**Hand winch for boat and machine trailers**

**Who needs it, and why**
- Owners of small boats, mowers and site machines, who drag them onto a trailer alone.
- It is a hand-cranked winch with a wire rope and a hook. It drags loads and is never used to lift them.

**What it must do**
- Pull at least 800 kg (7.85 kN) with the rope fully run out, for no more than 125 N at the handle.
- Bring in light loads at 25 mm of rope or more per turn of the handle.
- Reach at least 8 m.
- Hold the load when the handle is let go, with no more than 5 mm of rope running back.
- Offer three settings: wind in, free, and pay out. A thumb changes them with under 20 N.
- Let the rope be led up to 20° toward the mounting face.
- Hook onto eyes of up to 1/2 inch bar and close over them by itself.
- Give a gloved hand at least 85 mm of grip.

**Limits**
- Body without handle and hook: 280 mm long, 155 mm wide, 180 mm from the mounting face.
- Handle sweep: inside a 430 mm circle.
- Mass with rope and hook: under 6.5 kg.
- Use: a few dozen pulls a year, kept outdoors in rain, spray and grit.

**What it bolts to**
- Posts with a row of three M10 holes at 27 mm pitch.
- Two more M10 bolts on the centreline, between 75 and 120 mm from that row.

**Volume and making**
- 20,000 a year.
- The maker is a metal pressing and machining shop.
- Dedicated dies are acceptable. Assembly is by hand with small presses, and no part may need fitting to its neighbour.

# The design

I draw the winch base up. Levels are measured along the shafts from the middle of the frame, toward the crank.

**1. One ratio cannot do both jobs**

At 125 N on a 180 mm crank, one turn gives 2π × 0.18 × 125 = 141 J. With 85% efficiency that moves 7.85 kN by 15 mm, whatever the gearing. The brief wants 25 mm for light loads. A longer crank would need a radius of 294 mm, far outside the 430 mm circle. So there are two speeds.

I rate the winch at 800 kg (7.85 kN), as at 900 kg the rope would break at less than three times the pull. On the first rope layer, at 20.5 mm radius, that is 161 Nm on the drum.

**2. Move the crank, not the gears**

- A single pair for the heavy pull needs at least 8.4:1. With a 10-tooth pinion of module 3 that is an 84-tooth wheel, 252 mm across, in a 180 mm body.
- Two stages fit. A 10-tooth pinion drives a 42-tooth ring on the drum (4.2:1). A second shaft drives a 25-tooth wheel beside that pinion (10.5:1 in all).
- A sliding gear could select the speed, but it could be left half engaged under load. Instead both shafts have the same crank seat and all gears stay in mesh. The ratchet holds while the crank is moved. The price is that the crank winds in the opposite direction on the slow shaft.
- Ten teeth would be undercut at the root, so the pinions have a profile shift of 0.5, which puts the centres at 79.5 and 54 mm.

**3. The ratchet sits where the torque is smallest**

A pawl on the drum ring would take 2.6 kN, and one 8.6° tooth would let 8 mm of rope run back from a full drum. On the slow shaft the torque is 161 / 10.5 = 15.3 Nm, or about 760 N on a tooth. Ten teeth there let back 36° / 10.5 of a drum turn, which is 3.2 mm on a full drum.

- The ratchet teeth are wider at the tip than at the root, so the load draws the pawl in.
- A separate lever sets the pawl through a spring. A loaded pawl therefore stays in until the crank is wound in slightly.
- A wire spring drops into one of three notches in the lever.
- The lever reaches 64 mm from its pivot. At 44 mm a dry cam would ask an estimated 26 N of the thumb, and 20 N is the limit.

**4. Drum and rope**

- The rope is 6 mm, 10 m long, and breaks at 25.5 kN, or 3.2 times the rated pull. EN 13157 asks for three times, and a 5 mm rope would give 17.7 / 7.85 = 2.3. Even packed square, 10 m fills the 40 mm barrel only to 56 mm radius, and the flanges reach 67 mm.
- Five wraps stay on. At a friction of 0.1 they cut the pull on the tail clamp from 7.85 kN to about 0.3 kN.
- The clamp's plate has a groove 1 mm deep for the rope. With a flat plate, flange, rope, plate and lock nut would take 3 + 6 + 2.5 + 5.1 = 16.6 mm of a 16 mm bolt.
- Two 3 mm dished sheet flanges are welded to a 35 mm steel tube. Cast flanges would need thicker walls and weigh more.
- The ring gear is three 3 mm plates of hardened C45. A single 9 mm plate would be thicker than its teeth are wide, and could not be blanked cleanly.
- The drum turns on a sleeve clamped between the walls by the M10 axle bolt. The hub is 0.6 mm shorter than the sleeve, so tightening the nut cannot lock it.
- The rope leaves on the open side of the tie bolt. Led toward the base, it turns 14° there and presses with 2 × 7850 × sin 7° = 1.9 kN, so a roller turns on the tie's spacer.

**5. One channel holds every axis**

Two loose side plates would leave the alignment of four bearings to bolted joints. I form one channel of 4 mm S355 and ream the bearing seats in line. The base clears the 25-tooth wheel by 1.9 mm.

The rated pull along the base acts up to 112.5 mm from it. If the end bolt alone resisted, 142 mm from the far edge, it would carry 7.85 × 112.5 / 142 = 6.2 kN. A 4 mm doubler around the slot spreads that. It is 60 mm wide, which keeps it 2 mm clear of the wheel.

**6. Shafts, bushes and crank**

- A 16 mm shaft running in the bare wall would see 33 MPa from the gear force. Oil-filled sintered bushes, 12 mm long, bring that to 11 MPa.
- Cutting would close the bushes' pores, so the running clearance is taken off the shaft, at 15.9 mm. The bores are made at 16.04 mm because they close as they are pressed in.
- The shafts are C45. Their weakest section is the 5 mm cross hole. Full load in fast gear gives about 330 MPa there if every peak coincides, not counting the notch at the hole's edge. Normalised C45 yields at about 340 MPa, so the shafts must be ordered quenched and tempered, and their fatigue life at the hole worked out before release.
- The crank arm steps out by 24 mm to sweep over the end of the other shaft, which stands 54 mm away.
- A small channel under the arm adds grip on the 1/2 inch square.

**7. Hook**

The hook is forged 42CrMo4, quenched and tempered. Its eye governs: treated as a ring, 0.318 × 7850 N × 11 mm over 46.6 mm³ gives about 590 MPa, and 1.36 times that, about 800 MPa, at its curved inner edge. That is too much for plain steel, while 42CrMo4 this thin yields at about 900 MPa. At the side of the bowl the pull acts 20 mm from the middle of the section. That bends it with 7850 × 20 / 544 = 290 MPa, or 1.4 times as much at the curved inner edge, and with 37 MPa of plain tension it comes to about 440 MPa.

The bottom of the bowl lies 41.7 mm from the latch's rivet, and the latch swings 27.5 mm. That leaves 14.2 mm for a 12.7 mm bar. In a bowl 4 mm shallower a 1/2 inch eye would prop the latch open.

**Making at 20,000 a year**

- **Frame, doubler, flanges, arm, saddle, latch:** pressed sheet with round bends, and holes clear of the bends.
- **Gear plates:** each blanked with teeth and holes in one stroke, then hardened.
- **Cluster gear, slow pinion, pawl, lever:** pressed powder, sintered. This asks for straight walls and few levels, with cross holes drilled afterwards.
- **Shafts and hub:** turned. The shafts are also milled, drilled and ground.
- **Axle bolt, pawl stud, rivets, grip pin:** cold headed.
- **Grip:** moulded polypropylene, cored out.
- **Hook:** drop forged, which asks for a flat parting and draft.
- **Bushes:** sintered to size and filled with oil, never cut.
- **Axle sleeve, tie spacer, rope roller:** cut from tube. The sleeve is also ground, since the drum runs on it.
- **Rope clamp:** blanked, its groove coined, then hardened.
- **Springs:** formed from stainless wire.
- **Bought:** rope, ferrule, nuts, standard bolts, screw, clips, spring pins, spring post and latch rivet.

**Assembly**

1. Weld the doubler in, ream the seats, plate the frame and press in the bushes.
2. Build lever, pawl and spring on their stud, and bolt it to the wall.
3. Hold each gear between the walls, slow pinion first, and feed its shaft through. Press the cross pin in from the base side with the gear's hub backed. Fit the retaining rings.
4. Fit the tie with its roller and detent spring.
5. Weld the flanges to the hub, plate this reel and rivet the gear plates on. Fit the drum with its sleeve, then the axle bolt and nut.
6. Rivet the latch and its spring to the hook, loop the rope through the hook's eye and swage the ferrule. Weld the saddle to the crank arm, plate them, rivet in the grip pin and screw the grip on. Fit the crank and its nut. Clamp the rope's tail and wind it on.
7. Grease teeth, cam and plain bores as they go in.

**Check against the brief**

| Target | Verdict |
|---|---|
| 800 kg pull | 800 kg on the first rope layer by calculation; proof pull to be tested |
| 125 N at the handle | Met: 7850 × 20.5 / (10.5 × 0.85 × 180) = 100 N on the first layer |
| 25 mm per turn | Met: 2π × 20.5 / 4.2 = 31 mm |
| 8 m reach | Met: 9 m with five wraps left |
| 5 mm run-back | Winding in: 3.2 mm for one tooth on a full drum; pawl action when dry to be tested. Paying out: missed, as nothing holds the load until the brake is added |
| Three settings, under 20 N | Settings met. Force estimated at 9 N greased and 26 × 44 / 64 = 18 N with a dry cam, to be measured on a dry cam |
| Rope led 20° | Met: 22° |
| 1/2 inch eye | Met: the latch closes past it with 14.2 − 12.7 = 1.5 mm to spare |
| 85 mm grip | Met: 96 mm |
| Body 280 × 155 × 180 mm | Met as drawn: 271 × 137 × 159 mm, with the lever at its longest reach. The brake's width is open |
| 430 mm sweep | Met: 387 mm |
| 6.5 kg | Met as drawn: 6.3 kg. The brake's mass is open |
| M10 mounting | Met: three holes at 27 mm; slot covers 73 to 121.5 mm from the row |
| Outdoor use, a few dozen pulls a year | To be tested |

**Weak spots, the missing brake and unproven tooth life not accepted**

- The rope breaks at 3.2 times the rated pull when straight, and at less where it bends on the first layer. How much less is open until a rope has been broken on the hub.
- The drum pinion's flanks see an estimated 1620 MPa, which rules out frequent use. That the sintered teeth last even a few dozen pulls a year isn't shown: their life has to be worked out from the powder's contact strength, and the ring widened or the pinion cut from case-hardened steel if it falls short.
- The 800 kg rating holds on the first rope layer only. At the same drum torque a full drum pulls 7.85 × 20.5 / 53.3 = 3.0 kN.
- There is no brake, so the hand must control a load that is let out. A brake on the slow shaft must hold it in pay out whenever the handle is let go, in either gear, and be off in free; it has to be worked out within the 18 mm of width and 0.2 kg left.
- Full load in fast gear takes about 250 N at the grip.

**Still drawn without a brake**

No winch is released until the brake is worked out and added to the model that follows, and the life of the shafts and the drum pinion's teeth is shown to suffice.

design.py (build123d, millimetres) builds the pieces and their assembly, and ends with product, the parts list, where each made piece names the folder of its shop programs. Part 1 of 2:

FILE: design.py
"""Two-speed hand winch, 800 kg, with wire rope and latch hook. It is drawn base up.

Most pieces are drawn in side view: their z runs along the shafts, toward the crank.
A "level" is such a z, measured from the middle of the frame.
"""
from math import acos, asin, atan2, cos, degrees, pi, radians, sin, tan

from build123d import *


def polar(radius, angle):
    return Vector(radius * cos(radians(angle)), radius * sin(radians(angle)))


def heading_of(way):
    return degrees(atan2(way.Y, way.X))


# Frame
SHEET, FRAME_W, FRAME_R = 4, 96, 8
FRAME_X, BASE_Z, LIP = (-22, 159.5), 92, 13
WALL_INSET, WALL_EDGE_Z, WALL_SLOPE, WALL_R = 8, -12.5, 5, (16, 10)
BAND_X, BAND_RAMP, BAND_DEPTH = (84, 120), 11, 2.5
MOUNT_D, MOUNT_X, MOUNT_PITCH, SLOT_X = 11, 131, 27, (9.5, 58)  # for M10 bolts; two, with ISO 7093 washers, go in the slot
DOUBLER_X, DOUBLER_W, DOUBLER_SLOT, DOUBLER_R = (-12, 78), 60, 12, 6
AXLE_HOLE, STUD_HOLE, TIE_HOLE, SPARE_HOLE = 10.2, 8.2, 6.4, 4
OUTSIDE, INSIDE = FRAME_W / 2, FRAME_W / 2 - SHEET

# Gears: 4.2:1 on the fast shaft, 10.5:1 on the slow one
MODULE, PRESSURE_ANGLE, RING_TEETH = 3, 20, 42
TOOTH_THINNING, RING_THINNING = 0.12, 0.4  # backlash; the ring's takes up the drum's play and run-out
PINION_TEETH, PINION_SHIFT, PINION_TIP, WHEEL_TEETH = 10, 0.5, 19.2, 25
GEAR_FACE, WHEEL_W, GEAR_HUB_D, GEAR_HUB_END = INSIDE - 4, 8, 22, 10
PIN_D, PIN_PRESS, PIN_LEVEL = 5, 0.08, 16.5
OVERHANG = 0.8  # the drum pinion stands so far beyond the ring's back, which is more than the end play

# Places in side view, from the drum axle
FAST_CENTRES, FAST_ANGLE, SLOW_CENTRES = 79.5, 35, 54
PAWL_CENTRES, PAWL_NEUTRAL, TIE_CENTRES, TIE_ANGLE, SPARE_R, SPARE_ANGLE = 29, -43, 35.5, -148, 20, -124
AXLE = Vector(0, 0)
FAST = polar(FAST_CENTRES, FAST_ANGLE)
SLOW = FAST + (SLOW_CENTRES, 0)
PIVOT = SLOW + polar(PAWL_CENTRES, PAWL_NEUTRAL)
TIE = PIVOT + polar(TIE_CENTRES, TIE_ANGLE)
BOTH_WALLS = [(AXLE, AXLE_HOLE), (TIE, TIE_HOLE)]
NEAR_WALL = [(PIVOT, STUD_HOLE), (PIVOT + polar(SPARE_R, SPARE_ANGLE), SPARE_HOLE)]

# Shafts and bushes
BORE, SHAFT_D, SHAFT_END, SHAFT_TAIL = 16, 15.9, OUTSIDE + 32.5, OUTSIDE + 8
SEAT_LEVEL, SEAT_L, FLATS = OUTSIDE + 8.5, 6.5, 12.7  # crank seat: a 1/2 inch square, and an M12 lock nut at 25 Nm
THREAD_D, THREAD_PITCH, RELIEF_D, RELIEF_W = 12, 1.75, 9.4, 3
BUSH_SEAT, BUSH_PRESS, BUSH_BAND, BUSH_L = 22, 0.05, 0.036, 7.5
BUSH_BORE = BORE + 0.04  # as made: pressing into the plated seat closes it to BORE
BUSH_FLANGE_D, BUSH_FLANGE_T, BUSH_BOSS_D, BUSH_BOSS_H = 32, 2, 23, 4.5
GROOVE_LEVEL, GROOVE_D, GROOVE_W = OUTSIDE + BUSH_BOSS_H + 0.3, 15.2, 1.1  # for DIN 471 16 x 1

# Drum
PLATES, PLATE_T, RING_BORE, RING_BACK, JIG_HOLE, JIG_ANGLE = 3, 3, 86, INSIDE - 23.5, 4.5, 90
RIVETS, RIVET_CIRCLE, RIVET_D, RIVET_HOLE, RIVET_HEAD, RIVET_SET = 6, 50, 4, 4.2, (7.5, 1.2), (6.5, 1.6)
FLANGE_R, FLANGE_T, FLANGE_BEND = 67, 3, 6
GEAR_DISH = (35, 42, 4)  # floor radius, rim radius, depth
GEAR_STEP = (55, 59.5, 2.5)  # behind the teeth the rim steps back from the pinion
ROPE_DISH, ROPE_RIM = (46, 59, 10), 4.5 - INSIDE
HUB_D, HUB_L, SPIGOT_D, SPIGOT_HOLE, SLEEVE_D, SLEEVE_BORE = 35, 2 * INSIDE - 0.6, 25.85, 26, 15.85, 10.2
AXLE_D, AXLE_L, AXLE_SHANK, AXLE_PITCH, AXLE_HEAD = 10, 110, FRAME_W - 2, 1.5, (16, 6.4)  # M10, plain into both walls
BARREL = (ROPE_RIM + ROPE_DISH[2] + FLANGE_T, RING_BACK - GEAR_DISH[2] - FLANGE_T)
TAIL_R, TAIL_HOLE, CLAMP_X, CLAMP_PITCH = 24, 10, 20, 14
CLAMP_L, CLAMP_W, CLAMP_T, CLAMP_HOLE, CLAMP_SQUARE, SQUARE_R = 29, 15, 2.5, 5.5, 5.6, 0.8
CLAMP_GROOVE = (3.2, 1)  # radius and depth; the rope lies in it
CLAMP_BOLTS = [(CLAMP_X, -TAIL_R + side * CLAMP_PITCH / 2) for side in (1, -1)]

# Tie between the walls, with a roller for a rope that is pulled toward the base
SPACER_D, SPACER_BORE, ROLLER_D, ROLLER_BORE, ROLLER_L, ROLLER_PLAY = 12, 7, 18, 12.4, 75.5, 0.3

# Ratchet wheel and pawl. The load draws the pawl into the undercut teeth, where it bears flat on them
RATCHET_R, RATCHET_ROOT, RATCHET_W, RATCHET_FACE = 21.5, 18.7, 7, GEAR_FACE - WHEEL_W - 1
RATCHET_HALF, RATCHET_ANGLE, RATCHET_FILLET = (7.5, 7.7), 2.5, 0.4  # half a tooth in degrees, at root and tip
PAWL_LIFT, PAWL_THROW = 13.3, 23  # degrees from wind-in: on top of a tooth, neutral
RELEASE = 1.6  # degrees that the crank is wound in before the pawl can leave its tooth
PAWL_T, PAWL_FACE, PAWL_BORE, PAWL_HUB_R, PLAY = 6, RATCHET_FACE - 0.5, 8.5, 6.8, 0.2
TOOTH, TOOTH_WEDGE, TOOTH_NOSE, TOOTH_FACE, TOOTH_RAMP, WAIST = Vector(-8.2, 11.7), 68, 0.5, 6, 9, Vector(5, 4.5)
PAWL_TAIL, PAWL_TAIL_R, HOOK_HOLE = 11, 4, 3.5

# Selector lever: wind in, neutral, pay out. Its horns stop against the slow shaft's bush
LEVER_THROW, LEVER_T, LEVER_BORE, LEVER_HUB_R = 42, 2.5, 12, 9
THUMB_ANGLE, THUMB_L, THUMB_W = 6, 64, 12.5
HORN = [((22.5, 8.6), 0), ((0.5, 24.8), 6), ((-6.5, 21.6), 6), ((-11.1, 16.8), 1)]  # corners and their radii
CAM_R, CAM_SWEEP, NOTCH_PLAY, BOSS_D, BOSS_H = 18.8, 130, 0.6, 9, 7.5
POST_R, POST_D, POST_PRESS, POST_L, POST_NECK, POST_HEAD = 38, 4, 0.02, 16, 2.8, 2.7

# Pawl stud; lengths run inward from the wall
STUD_D, STUD_L, STUD_HEX, STUD_HEX_H, STUD_NECK = LEVER_BORE - 0.15, LEVER_T + 2 * PLAY, 16, 4, 10
STUD_PIN, STUD_PIN_AT, STUD_END = PAWL_BORE - 0.15, INSIDE - PAWL_FACE - PLAY, 23
CLIP_AT, CLIP_GROOVE, CLIP_W, CLIP_T = STUD_PIN_AT + PAWL_T + 2 * PLAY, 7, 0.95, 0.9  # for DIN 6799 7
STUD_THREAD, STUD_PITCH, STUD_THREAD_L = 8, 1.25, 14.5

# Pawl spring: from the pawl's tail to the lever's post, in the pawl's middle plane
SPRING_D, SPRING_WIRE, SPRING_LEVEL, SPRING_REACH = 9.5, 1.1, PAWL_FACE - PAWL_T / 2, 1
POST_DEPTH = SPRING_LEVEL - POST_HEAD + POST_L - (INSIDE - PLAY - LEVER_T - BOSS_H)
TAIL_AT, POST_AT = polar(PAWL_TAIL, THUMB_ANGLE), polar(POST_R, THUMB_ANGLE)
TAIL, POST = PIVOT + TAIL_AT.rotate(Axis.Z, PAWL_NEUTRAL - PAWL_THROW), PIVOT + POST_AT.rotate(Axis.Z, PAWL_NEUTRAL - LEVER_THROW)
SPRING_WAY = (POST - TAIL).normalized()
SPRING_ENDS = (TAIL - SPRING_WAY * SPRING_REACH, POST + SPRING_WAY * (POST_NECK / 2 + SPRING_WIRE))
SPRING_L = (SPRING_ENDS[1] - SPRING_ENDS[0]).length

# Detent spring: coiled round the tie spacer; its loop lies in the lever's notches, its heel on the stud's neck
DETENT_WIRE, DETENT_R, DETENT_TURNS, DETENT_PITCH, DETENT_LEVEL = 2, 7.7, 4, 2.1, INSIDE - PLAY - LEVER_T / 2
LOOP_R, LOOP_SWEEP, LOOP_CENTRES, LOOP_ANGLE, HEEL_L = 4, 250, 21.5, -98, 38
LOOP = PIVOT + polar(LOOP_CENTRES, LOOP_ANGLE) - TIE
TOE_ANGLE = heading_of(LOOP) + degrees(asin((DETENT_R - LOOP_R) / LOOP.length))
HEEL_ANGLE = TIE_ANGLE + 180 - degrees(asin((DETENT_R - (STUD_NECK + DETENT_WIRE) / 2) / TIE_CENTRES))
DETENT_SWEEP = 360 * DETENT_TURNS + 180 + TOE_ANGLE - HEEL_ANGLE
DETENT_W = DETENT_PITCH * DETENT_SWEEP / 360
HEEL = polar(DETENT_R, HEEL_ANGLE + 90) + polar(HEEL_L, HEEL_ANGLE) - (0, 0, DETENT_W)

# Crank
CRANK_R, CRANK_ANGLE, ARM_W, ARM_T, ARM_TAIL, ARM_NOSE, END_R = 180, -120.3, 23, 5, 15, 12, 25
ARM_KNEE, ARM_OFFSET, ARM_SLOPE, ARM_BEND, SEAT_PLAY = 22, 24, 45, 10, 0.15
SADDLE_T, SADDLE_BEND, SADDLE_H, SADDLE_X, SADDLE_TAIL = 2, 1.6, 9, (-14, 14), 17
SADDLE_W = ARM_W + 2 * (SADDLE_BEND + SADDLE_T)
GRIP_L, GRIP_RECESS, GRIP_RECESS_D, GRIP_COLLAR_D, GRIP_COLLAR_L, GRIP_GROOVES = 96, 6, 16.5, 26.5, 14, 3
GRIP_WAIST = [(23.5, GRIP_COLLAR_L), (23, 24), (26.5, 51), (21.5, 80), (23, 90)]  # diameter, height
GRIP_CORE_D, GRIP_WEB, GRIP_BORE, GRIP_DRAFT, GRIP_PLAY = 19.6, 3, 10.3, 1, 0.5
GRIP_PIN_D, GRIP_PIN_COLLAR, GRIP_PIN_TAIL, GRIP_PIN_HOLE, GRIP_PIN_SET = 10, (19.2, 5), 9.85, 10, (14, 2.5)
GRIP_SCREW, GRIP_SCREW_L, TAP_DRILL, TAP_DEPTH, DRILL_DEPTH = 6, 12, 5, 14, 17  # M6
GRIP_PIN_L = GRIP_L - GRIP_RECESS + 2 * GRIP_PLAY
AXLE_HEIGHT = GRIP_WAIST[2][0] / 2 - (FAST + polar(CRANK_R, CRANK_ANGLE)).Y

# Rope and hook
ROPE_D, STRAND_D, ROPE_LAY, ROPE_LEVEL, ROPE_ANGLE = 6, 2.28, 43, -23.5, 22
COIL_R, ROPE_IN, ROPE_OUT = 50, 48, 9000  # in until the ferrule reaches the roller, out until five wraps are left
FIRST_LAYER_R = (HUB_D + ROPE_D) / 2
MEAN_LAYER_R = (FIRST_LAYER_R + COIL_R) / 2
RATED_PULL = 7850  # newtons on the first layer
EYE, EYE_R, EYE_BAR = Vector(229, 52), 11, 7.8
FERRULE_X, FERRULE_L, FERRULE_D, FERRULE_SEAM = -69.5, 29, 13.5, 1
HOOK_SECTIONS = [  # inner edge, outer edge, and the thickness
    ((10.5, -5), (9.5, 7), 6.5), ((15, -4.5), (13.5, 11), 8), ((23, -3.3), (21, 15.5), 9.5),
    ((31, -1), (29, 20.5), 11), ((38, 3.3), (37, 24.5), 12), ((44.5, 6), (47, 26.5), 13),
    ((52.2, 5.6), (60.7, 24.3), 13.5), ((59, 2), (74.7, 15), 13.5), ((62.5, -4.5), (82.5, -2), 13),
    ((60.6, -11), (79.1, -18), 12), ((55.3, -14.3), (66.8, -27.5), 10.5), ((50, -17.5), (55.5, -29.3), 9),
    ((45.5, -20.5), (48, -29.8), 7.5), ((40.5, -24.5), (43, -31.2), 5.5), ((38, -27.8), (39.5, -30.8), 3)]
LATCH_AT, LUG_R, LUG_T, LUG_HOLE, FORGE_DRAFT = Vector(21, -8.5), 3.6, 3, 3.2, 7
LUG_ROOT = [(10, -7), (11, 2), (30, 2)]
LATCH_ANGLE, LATCH_OPEN, LATCH_X, LATCH_W, LATCH_T, LATCH_BEND = -15, 55.4, (-5, 27), 16, 1, 0.6
LATCH_DROP, LATCH_H, LATCH_EAR, LATCH_EAR_X, LATCH_RIVET, LATCH_HOLE = 5, 4.6, 4, 12, 3, 3.1
COIL_WIRE, COIL_MEAN_R, COIL_TURNS, COIL_PITCH, COIL_GAP = 0.9, 3.3, 4, 0.94, 4.2
BRIDGE_ANGLE, BRIDGE_LEG, BRIDGE_BEND, LEG_ANGLE, LEG_L = 19.7, 12.5, 1.8, -16.1, 13
COIL_SWEEP = 360 * COIL_TURNS + 180 + LEG_ANGLE - BRIDGE_ANGLE
COIL_W = COIL_PITCH * COIL_SWEEP / 360
BRIDGE = polar(COIL_MEAN_R, BRIDGE_ANGLE + 90) + polar(BRIDGE_LEG, BRIDGE_ANGLE)
LEG_TIP = polar(COIL_MEAN_R, LEG_ANGLE - 90) + polar(LEG_L, LEG_ANGLE) + (0, 0, COIL_GAP / 2 + COIL_W)

CHAMFER = 0.5
BOTTOM = (Align.CENTER, Align.CENTER, Align.MIN)
TOP = (Align.CENTER, Align.CENTER, Align.MAX)


def gear_outline(teeth, shift=0, tip=None, thinning=TOOTH_THINNING):
    """Involute teeth with round roots, one tooth on +x."""
    alpha, pitch_r, step = radians(PRESSURE_ANGLE), MODULE * teeth / 2, 360 / teeth
    base, root, tip = pitch_r * cos(alpha), pitch_r - (1.25 - shift) * MODULE, tip or pitch_r + MODULE
    start = max(base, root + MODULE / 3)
    thickness = MODULE * (pi / 2 + 2 * shift * tan(alpha)) - thinning
    radii = [start + (tip - start) * (k / 5) ** 1.5 for k in range(6)]
    flank = [(r, degrees(thickness / 2 / pitch_r + tan(alpha) - alpha - tan(acos(base / r)) + acos(base / r))) for r in radii]
    with BuildLine() as tooth:
        rising = Spline([polar(r, -half) for r, half in flank])
        falling = Spline([polar(r, half) for r, half in flank])
        RadiusArc(rising @ 1, falling @ 1, -tip)
        ThreePointArc(falling @ 0, polar(root, step / 2), polar(start, step - flank[0][1]))
    return Face(Wire([edge.rotate(Axis.Z, k * step) for k in range(teeth) for edge in tooth.edges()]))


def seat_hole():
    """The hole that takes a shaft's square."""
    with BuildSketch() as hole:
        Circle((BORE + SEAT_PLAY) / 2)
        Rectangle(FLATS + SEAT_PLAY, FLATS + SEAT_PLAY, mode=Mode.INTERSECT)
    return hole.sketch


def frame_outline():
    (x0, x1), lip = FRAME_X, BASE_Z - LIP
    ends = (x1 - WALL_INSET, x0 + WALL_INSET)
    with BuildSketch() as outline:
        edge = [(x, WALL_EDGE_Z + x * tan(radians(WALL_SLOPE))) for x in ends]
        Polygon((x1 + 1, BASE_Z + 1), (x0 - 1, BASE_Z + 1), (x0 - 1, lip), (ends[1], lip), *edge[::-1], (ends[0], lip), (x1 + 1, lip), align=None)
        fillet([v for v in outline.vertices().group_by(Axis.Y)[2] if x0 < v.X < x1], SHEET / 2)
        for corner, radius in zip(outline.vertices().sort_by(Axis.Y), WALL_R):
            fillet(outline.vertices().sort_by_distance(corner)[0], radius)
    return outline.sketch


def frame_form(inset=0):
    """The outside of the drawn channel, or its inside."""
    (x0, x1), (b0, b1), low = FRAME_X, BAND_X, WALL_EDGE_Z - 20
    with BuildPart() as form:
        with BuildSketch(Plane.XZ) as side:
            band = [(b1, BASE_Z), (b1 - BAND_RAMP, BASE_Z - BAND_DEPTH), (b0 + BAND_RAMP, BASE_Z - BAND_DEPTH), (b0, BASE_Z)]
            Polygon((x0, low), (x1, low), (x1, BASE_Z), *band, (x0, BASE_Z), align=None)
            fillet(side.vertices().filter_by_position(Axis.X, b0, b1), 4 * FRAME_R)
            if inset:
                offset(amount=-inset)
        extrude(amount=OUTSIDE - inset, both=True)
        seams = form.edges().filter_by(Axis.Y).filter_by_position(Axis.X, x0 + FRAME_R, x1 - FRAME_R)
        fillet(form.edges() - seams - form.edges().group_by(Axis.Z)[0], FRAME_R - inset)
    return form.part


def make_frame():
    outer, inner, outline = frame_form(), frame_form(SHEET), frame_outline()
    with BuildPart() as frame:
        add(outer)
        add(inner, mode=Mode.SUBTRACT)
        with BuildSketch(Plane.XZ):
            add(outline)
            for place, d in [*BOTH_WALLS, (FAST, BUSH_SEAT), (SLOW, BUSH_SEAT)]:
                with Locations(place):
                    Circle(d / 2, mode=Mode.SUBTRACT)
        extrude(amount=FRAME_W, both=True, mode=Mode.INTERSECT)
        with BuildSketch(Plane.XZ):
            for place, d in NEAR_WALL:
                with Locations(place):
                    Circle(d / 2)
        extrude(amount=FRAME_W, mode=Mode.SUBTRACT)
        with BuildSketch(Plane.XY.offset(BASE_Z)):
            with Locations((MOUNT_X, 0)), GridLocations(0, MOUNT_PITCH, 1, 3):
                Circle(MOUNT_D / 2)
            with Locations((sum(SLOT_X) / 2, 0)):
                SlotCenterToCenter(SLOT_X[1] - SLOT_X[0], MOUNT_D)
        extrude(amount=-2 * SHEET, mode=Mode.SUBTRACT)
    return frame.part


def make_doubler():
    """Spreads the pull of the bolts in the slot over the base."""
    with BuildPart() as doubler:
        with BuildSketch():
            with Locations((sum(DOUBLER_X) / 2, 0)):
                RectangleRounded(DOUBLER_X[1] - DOUBLER_X[0], DOUBLER_W, DOUBLER_R)
            with Locations((sum(SLOT_X) / 2, 0)):
                SlotCenterToCenter(SLOT_X[1] - SLOT_X[0], DOUBLER_SLOT, mode=Mode.SUBTRACT)
        extrude(amount=SHEET)
    return doubler.part


def dish(floor, rim, depth, step=None, outer=FLANGE_R):
    """A dished disc: the rim's top face lies on z = 0, and the floor is sunk below it."""
    edge = [(step[0], 0), (step[1], -step[2]), (outer, -step[2])] if step else [(outer, 0)]
    with BuildPart() as disc:
        with BuildSketch(Plane.XZ.shift_origin((0, 0, -FLANGE_T / 2))):
            with BuildLine():
                FilletPolyline((0, -depth), (floor, -depth), (rim, 0), *edge, radius=FLANGE_BEND + FLANGE_T / 2)
            trace(line_width=FLANGE_T)
        revolve()
    return disc.part


def make_gear_flange():
    form = dish(*GEAR_DISH, GEAR_STEP)
    with BuildPart() as flange:
        add(form)
        Hole(SPIGOT_HOLE / 2)
        with PolarLocations(RIVET_CIRCLE, RIVETS):
            Hole(RIVET_HOLE / 2)
        with Locations(polar(RIVET_CIRCLE, JIG_ANGLE)):
            Hole(JIG_HOLE / 2)
    return flange.part


def make_rope_flange():
    form = dish(*ROPE_DISH)
    with BuildPart() as flange:
        add(form)
        Hole(SPIGOT_HOLE / 2)
        with Locations((0, -TAIL_R)):
            Hole(TAIL_HOLE / 2)
        with BuildSketch(), Locations(CLAMP_BOLTS):
            RectangleRounded(CLAMP_SQUARE, CLAMP_SQUARE, SQUARE_R)  # for the necks of DIN 603 M5 bolts
        extrude(amount=-2 * ROPE_DISH[2], mode=Mode.SUBTRACT)
    return flange.part


def make_gear_plate():
    teeth = gear_outline(RING_TEETH, thinning=RING_THINNING)
    with BuildPart() as plate:
        with BuildSketch():
            add(teeth)
            Circle(RING_BORE / 2, mode=Mode.SUBTRACT)
        extrude(amount=PLATE_T)
        with PolarLocations(RIVET_CIRCLE, RIVETS):
            Hole(RIVET_HOLE / 2)
        with Locations(polar(RIVET_CIRCLE, JIG_ANGLE)):
            Hole(JIG_HOLE / 2)  # the riveting jig pins this hole, and centres the ring's bore on the hub's
    return plate.part

def make_gear_rivet(shank=None):
    """As set; with a shank length, the blank."""
    grip = PLATES * PLATE_T + FLANGE_T
    with BuildPart() as rivet:
        Cylinder(RIVET_HEAD[0] / 2, RIVET_HEAD[1], align=BOTTOM)
        fillet(rivet.edges().sort_by(Axis.Z)[-1], RIVET_HEAD[1] / 2)
        Cylinder(RIVET_D / 2, shank or grip, align=TOP)
        if not shank:
            with Locations((0, 0, -grip)):
                Cylinder(RIVET_SET[0] / 2, RIVET_SET[1], align=TOP)
            fillet(rivet.edges().sort_by(Axis.Z)[0], RIVET_SET[1] / 2)
    return rivet.part


def make_hub():
    with BuildPart() as hub:
        Cylinder(SPIGOT_D / 2, HUB_L)
        chamfer(hub.edges().filter_by(GeomType.CIRCLE), CHAMFER)
        with Locations((0, 0, BARREL[0])):
            Cylinder(HUB_D / 2, BARREL[1] - BARREL[0], align=BOTTOM)
        Hole(BORE / 2)
    return hub.part


def tube(d, bore, length):
    with BuildPart() as piece:
        Cylinder(d / 2, length, align=BOTTOM)
        Hole(bore / 2)
    return piece.part


def make_axle_sleeve():
    return tube(SLEEVE_D, SLEEVE_BORE, 2 * INSIDE)


def make_tie_spacer():
    return tube(SPACER_D, SPACER_BORE, 2 * INSIDE)


def make_rope_roller():
    return tube(ROLLER_D, ROLLER_BORE, ROLLER_L)

def make_axle_bolt():
    with BuildPart() as bolt:
        with BuildSketch():
            RegularPolygon(AXLE_HEAD[0] / 2, 6, major_radius=False)
        extrude(amount=AXLE_HEAD[1])
        Cylinder(AXLE_D / 2, AXLE_SHANK, align=TOP)
        Cylinder((AXLE_D - 0.65 * AXLE_PITCH) / 2, AXLE_L, align=TOP)
        with Locations((0, 0, -AXLE_L)):
            Cylinder(AXLE_D / 2, AXLE_L - AXLE_SHANK - AXLE_PITCH, align=BOTTOM)
        chamfer(bolt.edges().sort_by(Axis.Z)[0], 1)
    return bolt.part


def make_rope_clamp():
    with BuildPart() as clamp:
        with BuildSketch():
            RectangleRounded(CLAMP_W, CLAMP_L, 4)
            with GridLocations(0, CLAMP_PITCH, 1, 2):
                Circle(CLAMP_HOLE / 2, mode=Mode.SUBTRACT)
        extrude(amount=CLAMP_T)
        with Locations((0, 0, CLAMP_GROOVE[1] - CLAMP_GROOVE[0])):
            Cylinder(CLAMP_GROOVE[0], CLAMP_W, rotation=(0, 90, 0), mode=Mode.SUBTRACT)
    return clamp.part


def make_shaft():
    with BuildPart() as shaft:
        with Locations((0, 0, -SHAFT_TAIL)):
            Cylinder(SHAFT_D / 2, SHAFT_TAIL + SEAT_LEVEL + SEAT_L, align=BOTTOM)
        chamfer(shaft.edges().sort_by(Axis.Z)[0], CHAMFER)
        with Locations((0, 0, SEAT_LEVEL + SEAT_L)):
            Cylinder(RELIEF_D / 2, RELIEF_W, align=BOTTOM)
        with Locations((0, 0, SHAFT_END)):
            Cylinder(THREAD_D / 2, SHAFT_END - SEAT_LEVEL - SEAT_L - RELIEF_W, align=TOP)
        chamfer(shaft.edges().sort_by(Axis.Z)[-1], (THREAD_D - RELIEF_D) / 2)
        with BuildSketch(Plane.XY.offset(GROOVE_LEVEL), Plane.XY.offset(-GROOVE_LEVEL - GROOVE_W)):
            Circle(BORE)
            Circle(GROOVE_D / 2, mode=Mode.SUBTRACT)
        extrude(amount=GROOVE_W, mode=Mode.SUBTRACT)
        with Locations((0, 0, SEAT_LEVEL)), PolarLocations((FLATS + BORE) / 2, 4):
            Box(BORE, BORE, SEAT_L, align=BOTTOM, mode=Mode.SUBTRACT)
        with Locations(Plane.YZ.shift_origin((0, 0, PIN_LEVEL))):
            Hole(PIN_D / 2)
    return shaft.part


def ratchet_outline():
    """Dovetail teeth, one behind each tooth of the pinion."""
    root, tip = polar(RATCHET_ROOT, RATCHET_HALF[0]), polar(RATCHET_R, RATCHET_HALF[1])
    face = [2 * root - tip, 2 * tip - root]
    with BuildSketch() as wheel:
        with PolarLocations(0, PINION_TEETH, RATCHET_ANGLE):
            Polygon(*[(p.X, -p.Y) for p in face], *[(p.X, p.Y) for p in reversed(face)], align=None)
        Circle(RATCHET_R, mode=Mode.INTERSECT)
        Circle(RATCHET_ROOT)
        fillet(wheel.vertices(), RATCHET_FILLET)
    return wheel.sketch


def pinion(levels, drilled):
    """Toothed outlines, each from its front level back to its end level, on a pinned hub."""
    back = levels[-1][2]
    with BuildPart() as gear:
        for outline, front, end in levels:
            with BuildSketch(Plane.XY.offset(front)):
                add(outline)
            extrude(amount=end - front)
        with Locations((0, 0, GEAR_HUB_END)):
            Cylinder(GEAR_HUB_D / 2, back - GEAR_HUB_END, align=BOTTOM)
        fillet(gear.edges().filter_by(GeomType.CIRCLE).filter_by_position(Axis.Z, back - 0.1, back + 0.1).sort_by(SortBy.LENGTH)[-1], 0.5)
        Hole(BORE / 2)
        if drilled:
            with Locations(Plane.YZ.shift_origin((0, 0, PIN_LEVEL))):
                Hole(PIN_D / 2)
    return gear.part


def pinion_outline():
    return gear_outline(PINION_TEETH, PINION_SHIFT, PINION_TIP)


def make_cluster_gear(drilled=True):
    return pinion([(gear_outline(WHEEL_TEETH), GEAR_FACE, GEAR_FACE - WHEEL_W), (pinion_outline(), GEAR_FACE, RING_BACK - OVERHANG)], drilled)


def make_slow_pinion(drilled=True):
    return pinion([(pinion_outline(), GEAR_FACE, RATCHET_FACE), (ratchet_outline(), RATCHET_FACE, RATCHET_FACE - RATCHET_W)], drilled)


def make_bush():
    with BuildPart() as bush:
        Cylinder((BUSH_SEAT + BUSH_PRESS) / 2, BUSH_L, align=TOP)
        Cylinder(BUSH_BOSS_D / 2, BUSH_BOSS_H, align=BOTTOM)
        ends = bush.edges().sort_by(Axis.Z)
        chamfer([ends[0], ends[-1]], CHAMFER)
        Cylinder(BUSH_FLANGE_D / 2, BUSH_FLANGE_T, align=BOTTOM)
        Hole(BUSH_BORE / 2)
    return bush.part


def pawl_outline():
    """In neutral the ratchet wheel lies along -x, with a tooth to each side of it."""
    heel, throat = TOOTH + (TOOTH_FACE, 0), TOOTH + polar(TOOTH_RAMP, -TOOTH_WEDGE)
    side = [(p.X, p.Y) for p in (WAIST, heel, TOOTH, throat)]
    with BuildSketch() as outline:
        Polygon(*side, *[(x, -y) for x, y in reversed(side)], align=None)
        Circle(PAWL_HUB_R)
        with Locations(TAIL_AT / 2):
            SlotCenterToCenter(PAWL_TAIL, 2 * PAWL_TAIL_R, rotation=THUMB_ANGLE)
        fillet(outline.vertices().group_by(Axis.X)[0], TOOTH_NOSE)
        for corner, radius in ((heel, 4), (throat, 1), (WAIST, 1)):
            fillet([outline.vertices().sort_by_distance((corner.X, s * corner.Y))[0] for s in (1, -1)], radius)
    return outline.sketch


def make_pawl():
    outline = pawl_outline()
    with BuildPart() as pawl:
        extrude(outline, amount=PAWL_T, dir=(0, 0, -1))
        Hole(PAWL_BORE / 2)
        with Locations(TAIL_AT):
            Hole(HOOK_HOLE / 2)
    return pawl.part


def lever_outline():
    """In neutral the slow shaft lies along -x. The hidden side is a cam with three square notches for the detent."""
    notch, thumb = 2 * (LOOP_R + NOTCH_PLAY) + DETENT_WIRE, THUMB_L - THUMB_W / 2
    with BuildSketch() as outline:
        with BuildLine():
            cam = CenterArc((0, 0), CAM_R, -CAM_SWEEP, CAM_SWEEP)
            Polyline(cam @ 1, *[corner for corner, radius in HORN], (0, 0), cam @ 0)
        make_face()
        for corner, radius in [*HORN[1:], (cam @ 0, 1)]:
            fillet(outline.vertices().sort_by_distance(corner)[0], radius)
        Circle(LEVER_HUB_R)
        with Locations(polar(thumb / 2, THUMB_ANGLE)):
            SlotCenterToCenter(thumb, THUMB_W, rotation=THUMB_ANGLE)
        with PolarLocations(LOOP_CENTRES + NOTCH_PLAY * 2 ** 0.5, 3, LOOP_ANGLE - PAWL_NEUTRAL - LEVER_THROW, 2 * LEVER_THROW, endpoint=True):
            RectangleRounded(notch, notch, 2, rotation=45, mode=Mode.SUBTRACT)
    return outline.sketch


def make_lever(drilled=True):
    outline = lever_outline()
    with BuildPart() as lever:
        extrude(outline, amount=LEVER_T, dir=(0, 0, -1))
        Hole(LEVER_BORE / 2)
        with Locations(POST_AT - (0, 0, LEVER_T + BOSS_H)):
            Cylinder(BOSS_D / 2, BOSS_H, align=BOTTOM)
            if drilled:
                Cylinder(POST_D / 2, POST_DEPTH, align=BOTTOM, mode=Mode.SUBTRACT)
    return lever.part


def make_pawl_stud():
    with BuildPart() as stud:
        with Locations((0, 0, STUD_PITCH)):
            Cylinder(STUD_THREAD / 2, STUD_THREAD_L - STUD_PITCH, align=BOTTOM)
        chamfer(stud.edges().sort_by(Axis.Z)[-1], 0.8)
        Cylinder((STUD_THREAD - 0.65 * STUD_PITCH) / 2, STUD_PITCH, align=BOTTOM)
        for d, length in ((STUD_D, STUD_L), (STUD_NECK, STUD_PIN_AT), (STUD_PIN, STUD_END)):
            Cylinder(d / 2, length, align=TOP)
        with BuildSketch(Plane.XY.offset(-STUD_L)):
            RegularPolygon(STUD_HEX / 2, 6, major_radius=False)
        extrude(amount=-STUD_HEX_H)
        with BuildSketch(Plane.XY.offset(-CLIP_AT)):
            Circle(STUD_PIN)
            Circle(CLIP_GROOVE / 2, mode=Mode.SUBTRACT)
        extrude(amount=-CLIP_W, mode=Mode.SUBTRACT)
    return stud.part


def make_pawl_spring():
    """An extension spring with crossed hooks: one goes through the pawl's tail, the other into the post's neck."""
    r, wire = (SPRING_D - SPRING_WIRE) / 2, SPRING_WIRE / 2
    coils = Pos(Z=2 * r) * tube(SPRING_D, SPRING_D - 2 * SPRING_WIRE, SPRING_L - 4 * r)
    with BuildPart() as spring:
        add(coils)
        for end, inward, turn in ((0, 1, 90), (SPRING_L, -1, 0)):
            with Locations(Pos(Z=end + inward * (r + wire)) * Rot(Z=turn)):
                Torus(r, wire, rotation=(90, 0, 0))
                with Locations((0, 0, inward * r)):
                    Cylinder(wire * 0.9, 2 * r, rotation=(0, 90, 0))
    return spring.part


def make_detent_spring():
    """A torsion spring whose legs close on the stud's neck and the lever's cam."""
    coil = Pos(Z=-DETENT_W) * Rot(Z=HEEL_ANGLE + 90) * Helix(DETENT_PITCH, DETENT_W, DETENT_R)
    with BuildPart() as spring:
        with BuildLine():
            heel = Line(HEEL, coil @ 0)
            add(coil)
            loop = CenterArc(LOOP, LOOP_R, TOE_ANGLE - 90, LOOP_SWEEP)
            Line(coil @ 1, loop @ 0)
        with BuildSketch(Plane(HEEL, z_dir=heel % 0)):
            Circle(DETENT_WIRE / 2)
        sweep(transition=Transition.TRANSFORMED)
    return spring.part


def arm_outline(reach=CRANK_R):
    with BuildSketch() as outline:
        with BuildLine():
            tail = RadiusArc((0, ARM_W / 2), (0, -ARM_W / 2), -END_R, mode=Mode.PRIVATE)
            tail = tail.moved(Pos(X=-ARM_TAIL - (tail @ 0.5).X))
            add(tail)
            nose = CenterArc((reach + ARM_NOSE - ARM_W / 2, 0), ARM_W / 2, -90, 180)
            Line(tail @ 1, nose @ 0)
            Line(nose @ 1, tail @ 0)
        make_face()
        fillet(outline.vertices().group_by(Axis.X)[0], ARM_T / 2)
    return outline.sketch


def make_crank_arm():
    outline, hole, mid = arm_outline(), seat_hole(), ARM_T / 2
    with BuildPart() as arm:
        with BuildSketch(Plane.XZ):
            with BuildLine():
                top = ARM_KNEE + ARM_OFFSET / tan(radians(ARM_SLOPE))
                FilletPolyline((-ARM_W, mid), (ARM_KNEE, mid), (top, mid + ARM_OFFSET), (CRANK_R + ARM_W, mid + ARM_OFFSET), radius=ARM_BEND + mid)
            trace(line_width=ARM_T)
        extrude(amount=ARM_W, both=True)
        with BuildSketch():
            add(outline)
            add(hole, mode=Mode.SUBTRACT)
            with Locations((CRANK_R, 0)):
                Circle(GRIP_PIN_HOLE / 2, mode=Mode.SUBTRACT)
        extrude(amount=2 * ARM_OFFSET, mode=Mode.INTERSECT)
    return arm.part


def channel(x, width, height, t, bend):
    """A U section along x, standing on z = 0."""
    with BuildPart() as piece:
        with BuildSketch(Plane.YZ.offset(x[0])):
            with BuildLine():
                half = (width - t) / 2
                FilletPolyline((-half, height), (-half, t / 2), (half, t / 2), (half, height), radius=bend + t / 2)
            trace(line_width=t)
        extrude(amount=x[1] - x[0])
    return piece.part


def saddle_web():
    with BuildSketch() as web:
        with BuildLine():
            half = ARM_W / 2 - 1
            end = ThreePointArc((SADDLE_X[0], half), (-SADDLE_TAIL, 0), (SADDLE_X[0], -half))
            Polyline(end @ 1, (SADDLE_X[1], -half), (SADDLE_X[1], half), end @ 0)
        make_face()
    return web.sketch


def make_crank_saddle():
    form, web, hole = channel(SADDLE_X, SADDLE_W, SADDLE_H, SADDLE_T, SADDLE_BEND), saddle_web(), seat_hole()
    with BuildPart() as saddle:
        add(form)
        extrude(web, amount=SADDLE_T, dir=(0, 0, 1))
        extrude(hole, amount=SADDLE_T, mode=Mode.SUBTRACT)
    return saddle.part


def grip_outside():
    r, end = GRIP_COLLAR_D / 2, GRIP_WAIST[-1][0] / 2
    with BuildPart() as grip:
        with BuildSketch(Plane.XZ) as side:
            with BuildLine():
                waist = Spline([(d / 2, z) for d, z in GRIP_WAIST], tangents=[(-0.1, 1), (0, 1)])
                Polyline(waist @ 1, (end, GRIP_L), (0, GRIP_L), (0, 0), (r, 0), (r, GRIP_COLLAR_L), waist @ 0)
            make_face()
            fillet(side.vertices().group_by(Axis.Y)[-1].sort_by(Axis.X)[-1], 1.5)
            fillet(side.vertices().group_by(Axis.X)[-1], 0.8)
            with Locations((r + 0.5, GRIP_COLLAR_L / 2)), GridLocations(0, GRIP_COLLAR_L / (GRIP_GROOVES + 1), 1, GRIP_GROOVES):
                Circle(1, mode=Mode.SUBTRACT)
        revolve()
    return grip.part


def make_grip():
    """It runs on the pin's collar at its mouth, and on the pin in its web."""
    outside, web = grip_outside(), GRIP_L - GRIP_RECESS
    with BuildPart() as grip:
        add(outside)
        with BuildSketch():  # cored out
            Circle(GRIP_CORE_D / 2)
        extrude(amount=web - GRIP_WEB, taper=GRIP_DRAFT, mode=Mode.SUBTRACT)
        with BuildSketch(Plane.XY.offset(GRIP_L)):
            Circle(GRIP_RECESS_D / 2)
        extrude(amount=-GRIP_RECESS, taper=2, mode=Mode.SUBTRACT)
        corners = grip.edges().filter_by(GeomType.CIRCLE).filter_by_position(Axis.Z, web - GRIP_WEB - 0.1, web + 0.1)
        fillet([edge for edge in corners if edge.radius < GRIP_CORE_D / 2], 1)
        with BuildSketch(Plane.XY.offset(web)):
            Circle(GRIP_BORE / 2)
        extrude(amount=-GRIP_WEB, taper=-GRIP_DRAFT, mode=Mode.SUBTRACT)
    return grip.part


def make_grip_pin(tail=None):
    """As riveted to the arm, whose face is z = 0; with a tail, the blank."""
    with BuildPart() as pin:
        Cylinder(GRIP_PIN_D / 2, GRIP_PIN_L, align=BOTTOM)
        Cylinder(GRIP_PIN_COLLAR[0] / 2, GRIP_PIN_COLLAR[1], align=BOTTOM)
        Cylinder(GRIP_PIN_TAIL / 2, tail or ARM_T, align=TOP)
        if not tail:
            with Locations((0, 0, -ARM_T)):
                Cylinder(GRIP_PIN_SET[0] / 2, GRIP_PIN_SET[1], align=TOP)
            fillet(pin.edges().sort_by(Axis.Z)[0], GRIP_PIN_SET[1] - 1)
        with Locations((0, 0, GRIP_PIN_L)):
            Hole(TAP_DRILL / 2, DRILL_DEPTH)
            Hole(GRIP_SCREW / 2, TAP_DEPTH)
    return pin.part


def hook_forging():
    with BuildPart() as lug:
        with BuildSketch():
            with BuildLine():
                CenterArc(LATCH_AT, LUG_R, 0, 360)
                Polyline(LUG_ROOT)
            make_hull()
        extrude(amount=LUG_T / 2, taper=FORGE_DRAFT)
        mirror(about=Plane.XY)
    with BuildPart() as hook:
        for inner, outer, thickness in HOOK_SECTIONS:
            across = Vector(outer) - Vector(inner)
            with BuildSketch(Plane(Vector(inner) + across / 2, (0, 0, 1), across.cross(Vector(0, 0, 1)))):
                Ellipse(thickness / 2, across.length / 2)
        loft()
        Torus(EYE_R, EYE_BAR / 2)
        add(lug.part)
    return hook.part


def make_hook():
    forging = hook_forging()
    with BuildPart() as hook:
        add(forging)
        with Locations(LATCH_AT):
            Hole(LUG_HOLE / 2)
    return hook.part


def latch_side():
    """A cheek of the latch, about its rivet."""
    with BuildSketch() as side:
        top = LATCH_H - LATCH_DROP
        Polygon((LATCH_X[0], -LATCH_DROP), (LATCH_X[1], -LATCH_DROP), (LATCH_X[1], top), (LATCH_EAR_X, top), (0, LATCH_EAR), (LATCH_X[0], LATCH_EAR - 1), align=None)
        fillet(side.vertices().group_by(Axis.Y)[-2][0], 3)
        fillet(side.vertices().group_by(Axis.X)[-1].sort_by(Axis.Y)[-1], 1)
        Circle(LATCH_HOLE / 2, mode=Mode.SUBTRACT)
    return side.sketch


def make_latch():
    form, side = channel(LATCH_X, LATCH_W, LATCH_DROP + LATCH_EAR, LATCH_T, LATCH_BEND), latch_side()
    with BuildPart() as latch:
        with Locations(Pos(0, -LATCH_DROP) * Rot(X=-90)):
            add(form)
        extrude(side, amount=LATCH_W, both=True, mode=Mode.INTERSECT)
    return latch.part


def make_latch_spring():
    """A double torsion spring: the bridge bears on the hook, the two legs on the latch."""
    coil = Pos(Z=COIL_GAP / 2) * Rot(Z=BRIDGE_ANGLE + 90) * Helix(COIL_PITCH, COIL_W, COIL_MEAN_R)
    with BuildPart() as spring:
        with BuildLine():
            FilletPolyline(BRIDGE, BRIDGE + (0, 0, COIL_GAP / 2), coil @ 0, radius=BRIDGE_BEND)
            add(coil)
            Line(coil @ 1, LEG_TIP)
        with BuildSketch(Plane.XY.shift_origin(BRIDGE)):
            Circle(COIL_WIRE / 2)
        sweep(transition=Transition.TRANSFORMED)
        mirror(about=Plane.XY)
    return spring.part

# Bought parts


def hexagon(flats, height):
    with BuildPart() as prism:
        with BuildSketch():
            RegularPolygon(flats / 2, 6, major_radius=False)
        extrude(amount=height)
        with BuildSketch(Plane.XZ):
            corner, rise = flats * 0.6, flats * 0.08
            Polygon((0, 0), (flats / 2, 0), (corner, rise), (corner, height - rise), (flats / 2, height), (0, height), align=None)
        revolve(mode=Mode.INTERSECT)
    return prism.part


def make_bolt(d, length, flats, head):
    body = hexagon(flats, head)
    with BuildPart() as bolt:
        add(body)
        Cylinder(d / 2, length, align=TOP)
        chamfer(bolt.edges().sort_by(Axis.Z)[0], 0.6)
    return bolt.part


def make_nut(d, flats, height, overall=None):
    body = hexagon(flats, height)
    with BuildPart() as nut:
        add(body)
        if overall:
            with Locations((0, 0, height)):
                Cylinder(flats * 0.47, overall - height, align=BOTTOM)
            fillet(nut.edges().sort_by(Axis.Z)[-1], flats * 0.07)
        Hole(d / 2)
    return nut.part


def make_clamp_bolt():
    with BuildPart() as bolt:
        with BuildSketch(Plane.XZ):
            with BuildLine():
                dome = TangentArc((0, 3), (6.5, 0.5), tangent=(1, 0))
                Polyline(dome @ 1, (6.5, 0), (2.5, 0), (2.5, -16), (0, -16), dome @ 0)
            make_face()
        revolve()
        with BuildSketch():
            RectangleRounded(5.2, 5.2, 0.8)
        extrude(amount=-3.5)
    return bolt.part


def make_grip_screw():
    with BuildPart() as screw:
        Cylinder(GRIP_SCREW, 4.6, align=BOTTOM)
        fillet(screw.edges().sort_by(Axis.Z)[-1], 2.5)
        Cylinder(GRIP_SCREW / 2, GRIP_SCREW_L, align=TOP)
        chamfer(screw.edges().sort_by(Axis.Z)[0], 0.6)
        with BuildSketch(Plane.XZ):
            Polygon((-1, 1.4), (1, 1.4), (3.45, 4.7), (-3.45, 4.7), align=None)
        recess = extrude(amount=0.6, both=True, mode=Mode.PRIVATE)
        with PolarLocations(0, 2, angular_range=180):
            add(recess, mode=Mode.SUBTRACT)
    return screw.part


def make_pawl_clip():
    with BuildPart() as clip:
        with BuildSketch():
            Circle(CLIP_GROOVE)
            Circle(CLIP_GROOVE / 2, mode=Mode.SUBTRACT)
            Rectangle(CLIP_GROOVE, 5.8, align=(Align.MIN, Align.CENTER), mode=Mode.SUBTRACT)
        extrude(amount=CLIP_T)
    return clip.part

def make_cross_pin():
    with BuildPart() as pin:
        with BuildSketch():
            Circle((PIN_D + PIN_PRESS) / 2)  # 5.5 across until its hole springs it shut
            Circle(PIN_D / 2 - 1, mode=Mode.SUBTRACT)
            Rectangle(PIN_D, 0.5, align=(Align.MIN, Align.CENTER), mode=Mode.SUBTRACT)
        extrude(amount=GEAR_HUB_D / 2, both=True)
    return pin.part


def make_latch_rivet():
    with BuildPart() as rivet:
        Cylinder(LATCH_RIVET / 2, LATCH_W, align=TOP)
        with Locations((0, 0, 0.9), (0, 0, -LATCH_W - 0.9)):
            Cylinder(2.6, 1.8)
        ends = rivet.edges().sort_by(Axis.Z)
        fillet([ends[0], ends[-1]], 1.7)
    return rivet.part


def make_circlip():
    with BuildPart() as clip:
        with BuildSketch():
            with Locations((-0.4, 0)):
                Circle(GROOVE_D / 2 + 1.8)
            with Locations((GROOVE_D / 2 + 1.5, 0)):
                RectangleRounded(4, 8, 1.5)
                Rectangle(BORE / 2, 1.2, mode=Mode.SUBTRACT)
                with Locations((0.3, 2.2), (0.3, -2.2)):
                    Circle(0.85, mode=Mode.SUBTRACT)
            Circle(GROOVE_D / 2, mode=Mode.SUBTRACT)
        extrude(amount=1)
    return clip.part


def make_spring_post():
    with BuildPart() as post:
        Cylinder(POST_D / 2, POST_L, align=TOP)
        Cylinder((POST_D + POST_PRESS) / 2, POST_DEPTH, align=TOP)  # three ridges to 4.2 that flatten in the hole
        with Locations((0, 0, POST_HEAD - POST_L)):
            Torus(POST_NECK / 2 + 1, 1, mode=Mode.SUBTRACT)
    return post.part


def make_rope_coil():
    """The wraps on the drum and the tail under the clamp; z = 0 is the rope flange's outer floor."""
    r, width = ROPE_D / 2, BARREL[1] - BARREL[0]
    wraps = int(width / ROPE_D)
    with BuildPart() as rope:
        with BuildSketch(Plane.XZ) as section:
            with Locations((HUB_D / 2, -FLANGE_T)):
                Rectangle(COIL_R - HUB_D / 2, width, align=(Align.MIN, Align.MAX))
            chamfer(section.vertices().group_by(Axis.X)[0], ROPE_D - 1)
            with Locations((COIL_R - 0.3, -FLANGE_T - width / 2)), GridLocations(0, width / wraps, 1, wraps):
                Circle(r)
        revolve()
        with Locations(*[(x, y, -FLANGE_T) for x, y in CLAMP_BOLTS]):
            Cylinder(6.8, 3.2, align=TOP, mode=Mode.SUBTRACT)
        with BuildLine() as tail:
            FilletPolyline((-1, -TAIL_R, -2 * ROPE_D), (-1, -TAIL_R, r), (CLAMP_X + CLAMP_W, -TAIL_R, r), radius=ROPE_D)
        with BuildSketch(Plane(tail.line @ 0, z_dir=tail.line % 0)):
            Circle(r)
        sweep()
    return rope.part


def make_rope_eye():
    """The loop of six-strand rope through the hook's eye, about that eye's centre."""
    side, bend, crown = ROPE_D / 2 + 0.05, (EYE_BAR + ROPE_D) / 2 + 0.3, -EYE_R - 0.3
    with BuildLine(Plane.XZ) as path:
        CenterArc((crown, 0), bend, -90, 180)
        for s in (1, -1):
            leg = Line((FERRULE_X, s * side), (FERRULE_X + FERRULE_L, s * side))
            Spline(leg @ 1, (crown, s * bend), tangents=[(1, 0), (1, 0)])
    line, stations = path.wire(), 70
    with BuildSketch() as strands:
        Circle(ROPE_D / 3)
        with PolarLocations((ROPE_D - STRAND_D) / 2, 6):
            Circle(STRAND_D / 2)
    with BuildPart() as loop:
        for t in (k / stations for k in range(stations + 1)):
            with BuildSketch(Plane(line @ t, (0, 1, 0), line % t)):
                add(strands.sketch, rotation=360 * t * line.length / ROPE_LAY)
        loft()
    return loop.part


def make_ferrule():
    with BuildPart() as ferrule:
        with BuildSketch(Plane.YZ.offset(FERRULE_X)):
            SlotCenterToCenter(ROPE_D, FERRULE_D, rotation=90)
        extrude(amount=FERRULE_L)
        fillet(ferrule.edges() - ferrule.edges().filter_by(Axis.X), 1)
        with Locations((FERRULE_X + FERRULE_L / 2, 0)):  # the seam that the swaging dies leave
            Box(FERRULE_L - 3, FERRULE_SEAM, FERRULE_D + ROPE_D + FERRULE_SEAM)
        with BuildSketch(Plane.YZ.offset(FERRULE_X)):
            SlotCenterToCenter(ROPE_D + 0.1, ROPE_D, rotation=90)
        extrude(amount=FERRULE_L, mode=Mode.SUBTRACT)
    return ferrule.part


def at(place, level=0, angle=0):
    """From side view to the product's frame."""
    return Pos(Z=AXLE_HEIGHT) * Rot(X=90) * Pos(place.X, place.Y, level) * Rot(Z=angle)


def point(place, level=0):
    return list(at(place, level).position)


def meshed(angle, teeth, line, mate_teeth):
    """How far the mate of a gear is turned, if it lies in the direction of line."""
    return line + 180 + 180 / mate_teeth - (angle - line) * teeth / mate_teeth


if __name__ == "__main__":
    flip = Rot(Y=180)
    drum_angle = meshed(CRANK_ANGLE, PINION_TEETH, FAST_ANGLE + 180, RING_TEETH) + 2 * 360 / RING_TEETH
    slow_angle = meshed(CRANK_ANGLE, WHEEL_TEETH, 0, PINION_TEETH)
    drum, fast, slow = at(AXLE, 0, drum_angle), at(FAST, 0, CRANK_ANGLE), at(SLOW, 0, slow_angle)
    floor = drum * Pos(Z=BARREL[0] - FLANGE_T) * flip
    pawl, lever = at(PIVOT, PAWL_FACE, PAWL_NEUTRAL - PAWL_THROW), at(PIVOT, INSIDE - PLAY, PAWL_NEUTRAL - LEVER_THROW)
    roller, detent = at(TIE, ROLLER_PLAY - INSIDE), at(TIE, DETENT_LEVEL)
    arm = fast * Pos(Z=SEAT_LEVEL + SADDLE_T)
    handle = arm * Pos(CRANK_R, 0, ARM_OFFSET + ARM_T)
    hook = at(EYE, ROPE_LEVEL, ROPE_ANGLE)
    latch = hook * Pos(LATCH_AT)
    walls = [at(shaft, 0, 90) * side for side in (Rot(), flip) for shaft in (FAST, SLOW)]
    stack = PLATES * PLATE_T
    plate, shaft, bush, circlip = make_gear_plate(), make_shaft(), make_bush(), make_circlip()
    rivet, cross_pin = make_gear_rivet(), make_cross_pin()
    clamp_bolt, clamp_nut = make_clamp_bolt(), make_nut(5, 8, 4, 5.1)

    assembly = Compound(children=[
        Pos(Z=AXLE_HEIGHT) * make_frame(),  # Frame-1
        Pos(Z=AXLE_HEIGHT + BASE_Z - 2 * SHEET) * make_doubler(),  # Doubler-1
        *[wall * Pos(Z=OUTSIDE) * bush for wall in walls],  # Bush
        at(AXLE, -INSIDE) * make_axle_sleeve(),  # Axle sleeve-1
        at(AXLE, -OUTSIDE) * flip * make_axle_bolt(),  # Axle bolt-1
        at(AXLE, OUTSIDE) * make_nut(10, 16, 8.4, 11.4),  # Axle nut-1
        at(TIE, -INSIDE) * make_tie_spacer(),  # Tie spacer-1
        roller * make_rope_roller(),  # Rope roller-1
        at(TIE, -OUTSIDE) * flip * make_bolt(6, 110, 10, 4),  # Tie bolt-1
        at(TIE, OUTSIDE, 30) * make_nut(6, 10, 5.2, 7.6),  # Tie nut-1
        drum * make_hub(),  # Hub-1
        drum * Pos(Z=RING_BACK) * make_gear_flange(),  # Gear flange-1
        floor * Pos(Z=ROPE_DISH[2]) * make_rope_flange(),  # Rope flange-1
        *[drum * Pos(Z=RING_BACK + k * PLATE_T) * plate for k in range(PLATES)],  # Gear plate
        *[drum * Pos(Z=RING_BACK + stack) * place * rivet for place in PolarLocations(RIVET_CIRCLE, RIVETS)],  # Gear rivet
        floor * make_rope_coil(),  # Rope coil-1
        floor * Pos(CLAMP_X, -TAIL_R, ROPE_D - CLAMP_GROOVE[1]) * make_rope_clamp(),  # Rope clamp-1
        *[floor * Pos(x, y, -FLANGE_T) * flip * clamp_bolt for x, y in CLAMP_BOLTS],  # Clamp bolt
        *[floor * Pos(x, y, ROPE_D - CLAMP_GROOVE[1] + CLAMP_T) * clamp_nut for x, y in CLAMP_BOLTS],  # Clamp nut
        *[place * shaft for place in (fast, slow)],  # Shaft
        fast * make_cluster_gear(),  # Cluster gear-1
        slow * make_slow_pinion(),  # Slow pinion-1
        *[place * Pos(Z=PIN_LEVEL) * Rot(Y=90) * cross_pin for place in (fast, slow)],  # Cross pin
        *[wall * Pos(Z=GROOVE_LEVEL) * circlip for wall in walls],  # Circlip
        at(PIVOT, INSIDE) * make_pawl_stud(),  # Pawl stud-1
        at(PIVOT, OUTSIDE, 30) * make_nut(8, 13, 6.8, 9.2),  # Pawl nut-1
        pawl * make_pawl(),  # Pawl-1
        at(PIVOT, INSIDE - CLIP_AT - CLIP_T, 180) * make_pawl_clip(),  # Pawl clip-1
        lever * make_lever(),  # Lever-1
        at(POST, SPRING_LEVEL - POST_HEAD + POST_L) * make_spring_post(),  # Spring post-1
        at(SPRING_ENDS[0], SPRING_LEVEL, heading_of(SPRING_WAY)) * Rot(Y=90) * Rot(Z=90) * make_pawl_spring(),  # Pawl spring-1
        detent * make_detent_spring(),  # Detent spring-1
        fast * Pos(Z=SEAT_LEVEL) * make_crank_saddle(),  # Crank saddle-1
        arm * make_crank_arm(),  # Crank arm-1
        arm * Pos(Z=ARM_T) * Rot(Z=-10) * make_nut(THREAD_D, 18, 10.8, 14.4),  # Crank nut-1
        handle * make_grip_pin(),  # Grip pin-1
        handle * Pos(Z=GRIP_PLAY) * make_grip(),  # Grip-1
        handle * Pos(Z=GRIP_PIN_L) * Rot(Z=20) * make_grip_screw(),  # Grip screw-1
        hook * make_rope_eye(),  # Rope eye-1
        hook * make_ferrule(),  # Ferrule-1
        hook * make_hook(),  # Hook-1
        latch * Rot(Z=LATCH_ANGLE) * make_latch(),  # Latch-1
        latch * make_latch_spring(),  # Latch spring-1
        latch * Pos(Z=LATCH_W / 2) * make_latch_rivet(),  # Latch rivet-1
    ])

    def made(material, finish="zinc steel", **more):
        return {"material": material, "finish": finish, **more}

    def thread(d, pitch, start, end, male=True):
        return {"male": male, "d": d, "pitch": pitch, "from": [0, 0, start], "to": [0, 0, end]}

    def bought(name, **more):
        return {"bought": name, "finish": "zinc steel", "material": "steel", **more}

    def lock_nut(d, pitch, height):
        return bought(f"lock nut ISO 7040 M{d}", threads=[thread(d, pitch, 0, height, male=False)])

    def copies(name, count):
        return [f"{name}-{k + 1}" for k in range(count)]

    def hinge(name, on, moves, place, **more):
        return {"name": name, "type": "hinge", "on": on, "moves": moves, "at": list(place.position), "axis": near, **more}

    def put(names, way, travel):
        return {"put": names, "from": list(way), "travel": travel}

    def way(place, x, y):
        return list((place * Pos(x, y)).position - place.position)

    wind = radians(MEAN_LAYER_R) * PINION_TEETH / RING_TEETH  # rope for a degree of the crank
    click = 360 / WHEEL_TEETH  # degrees of the crank for a tooth under the pawl
    torque = RATED_PULL * FIRST_LAYER_R
    neutral = {"lever": LEVER_THROW, "pawl": PAWL_THROW}
    near, far, below = [0, -1, 0], [0, 1, 0], [0, 0, -1]
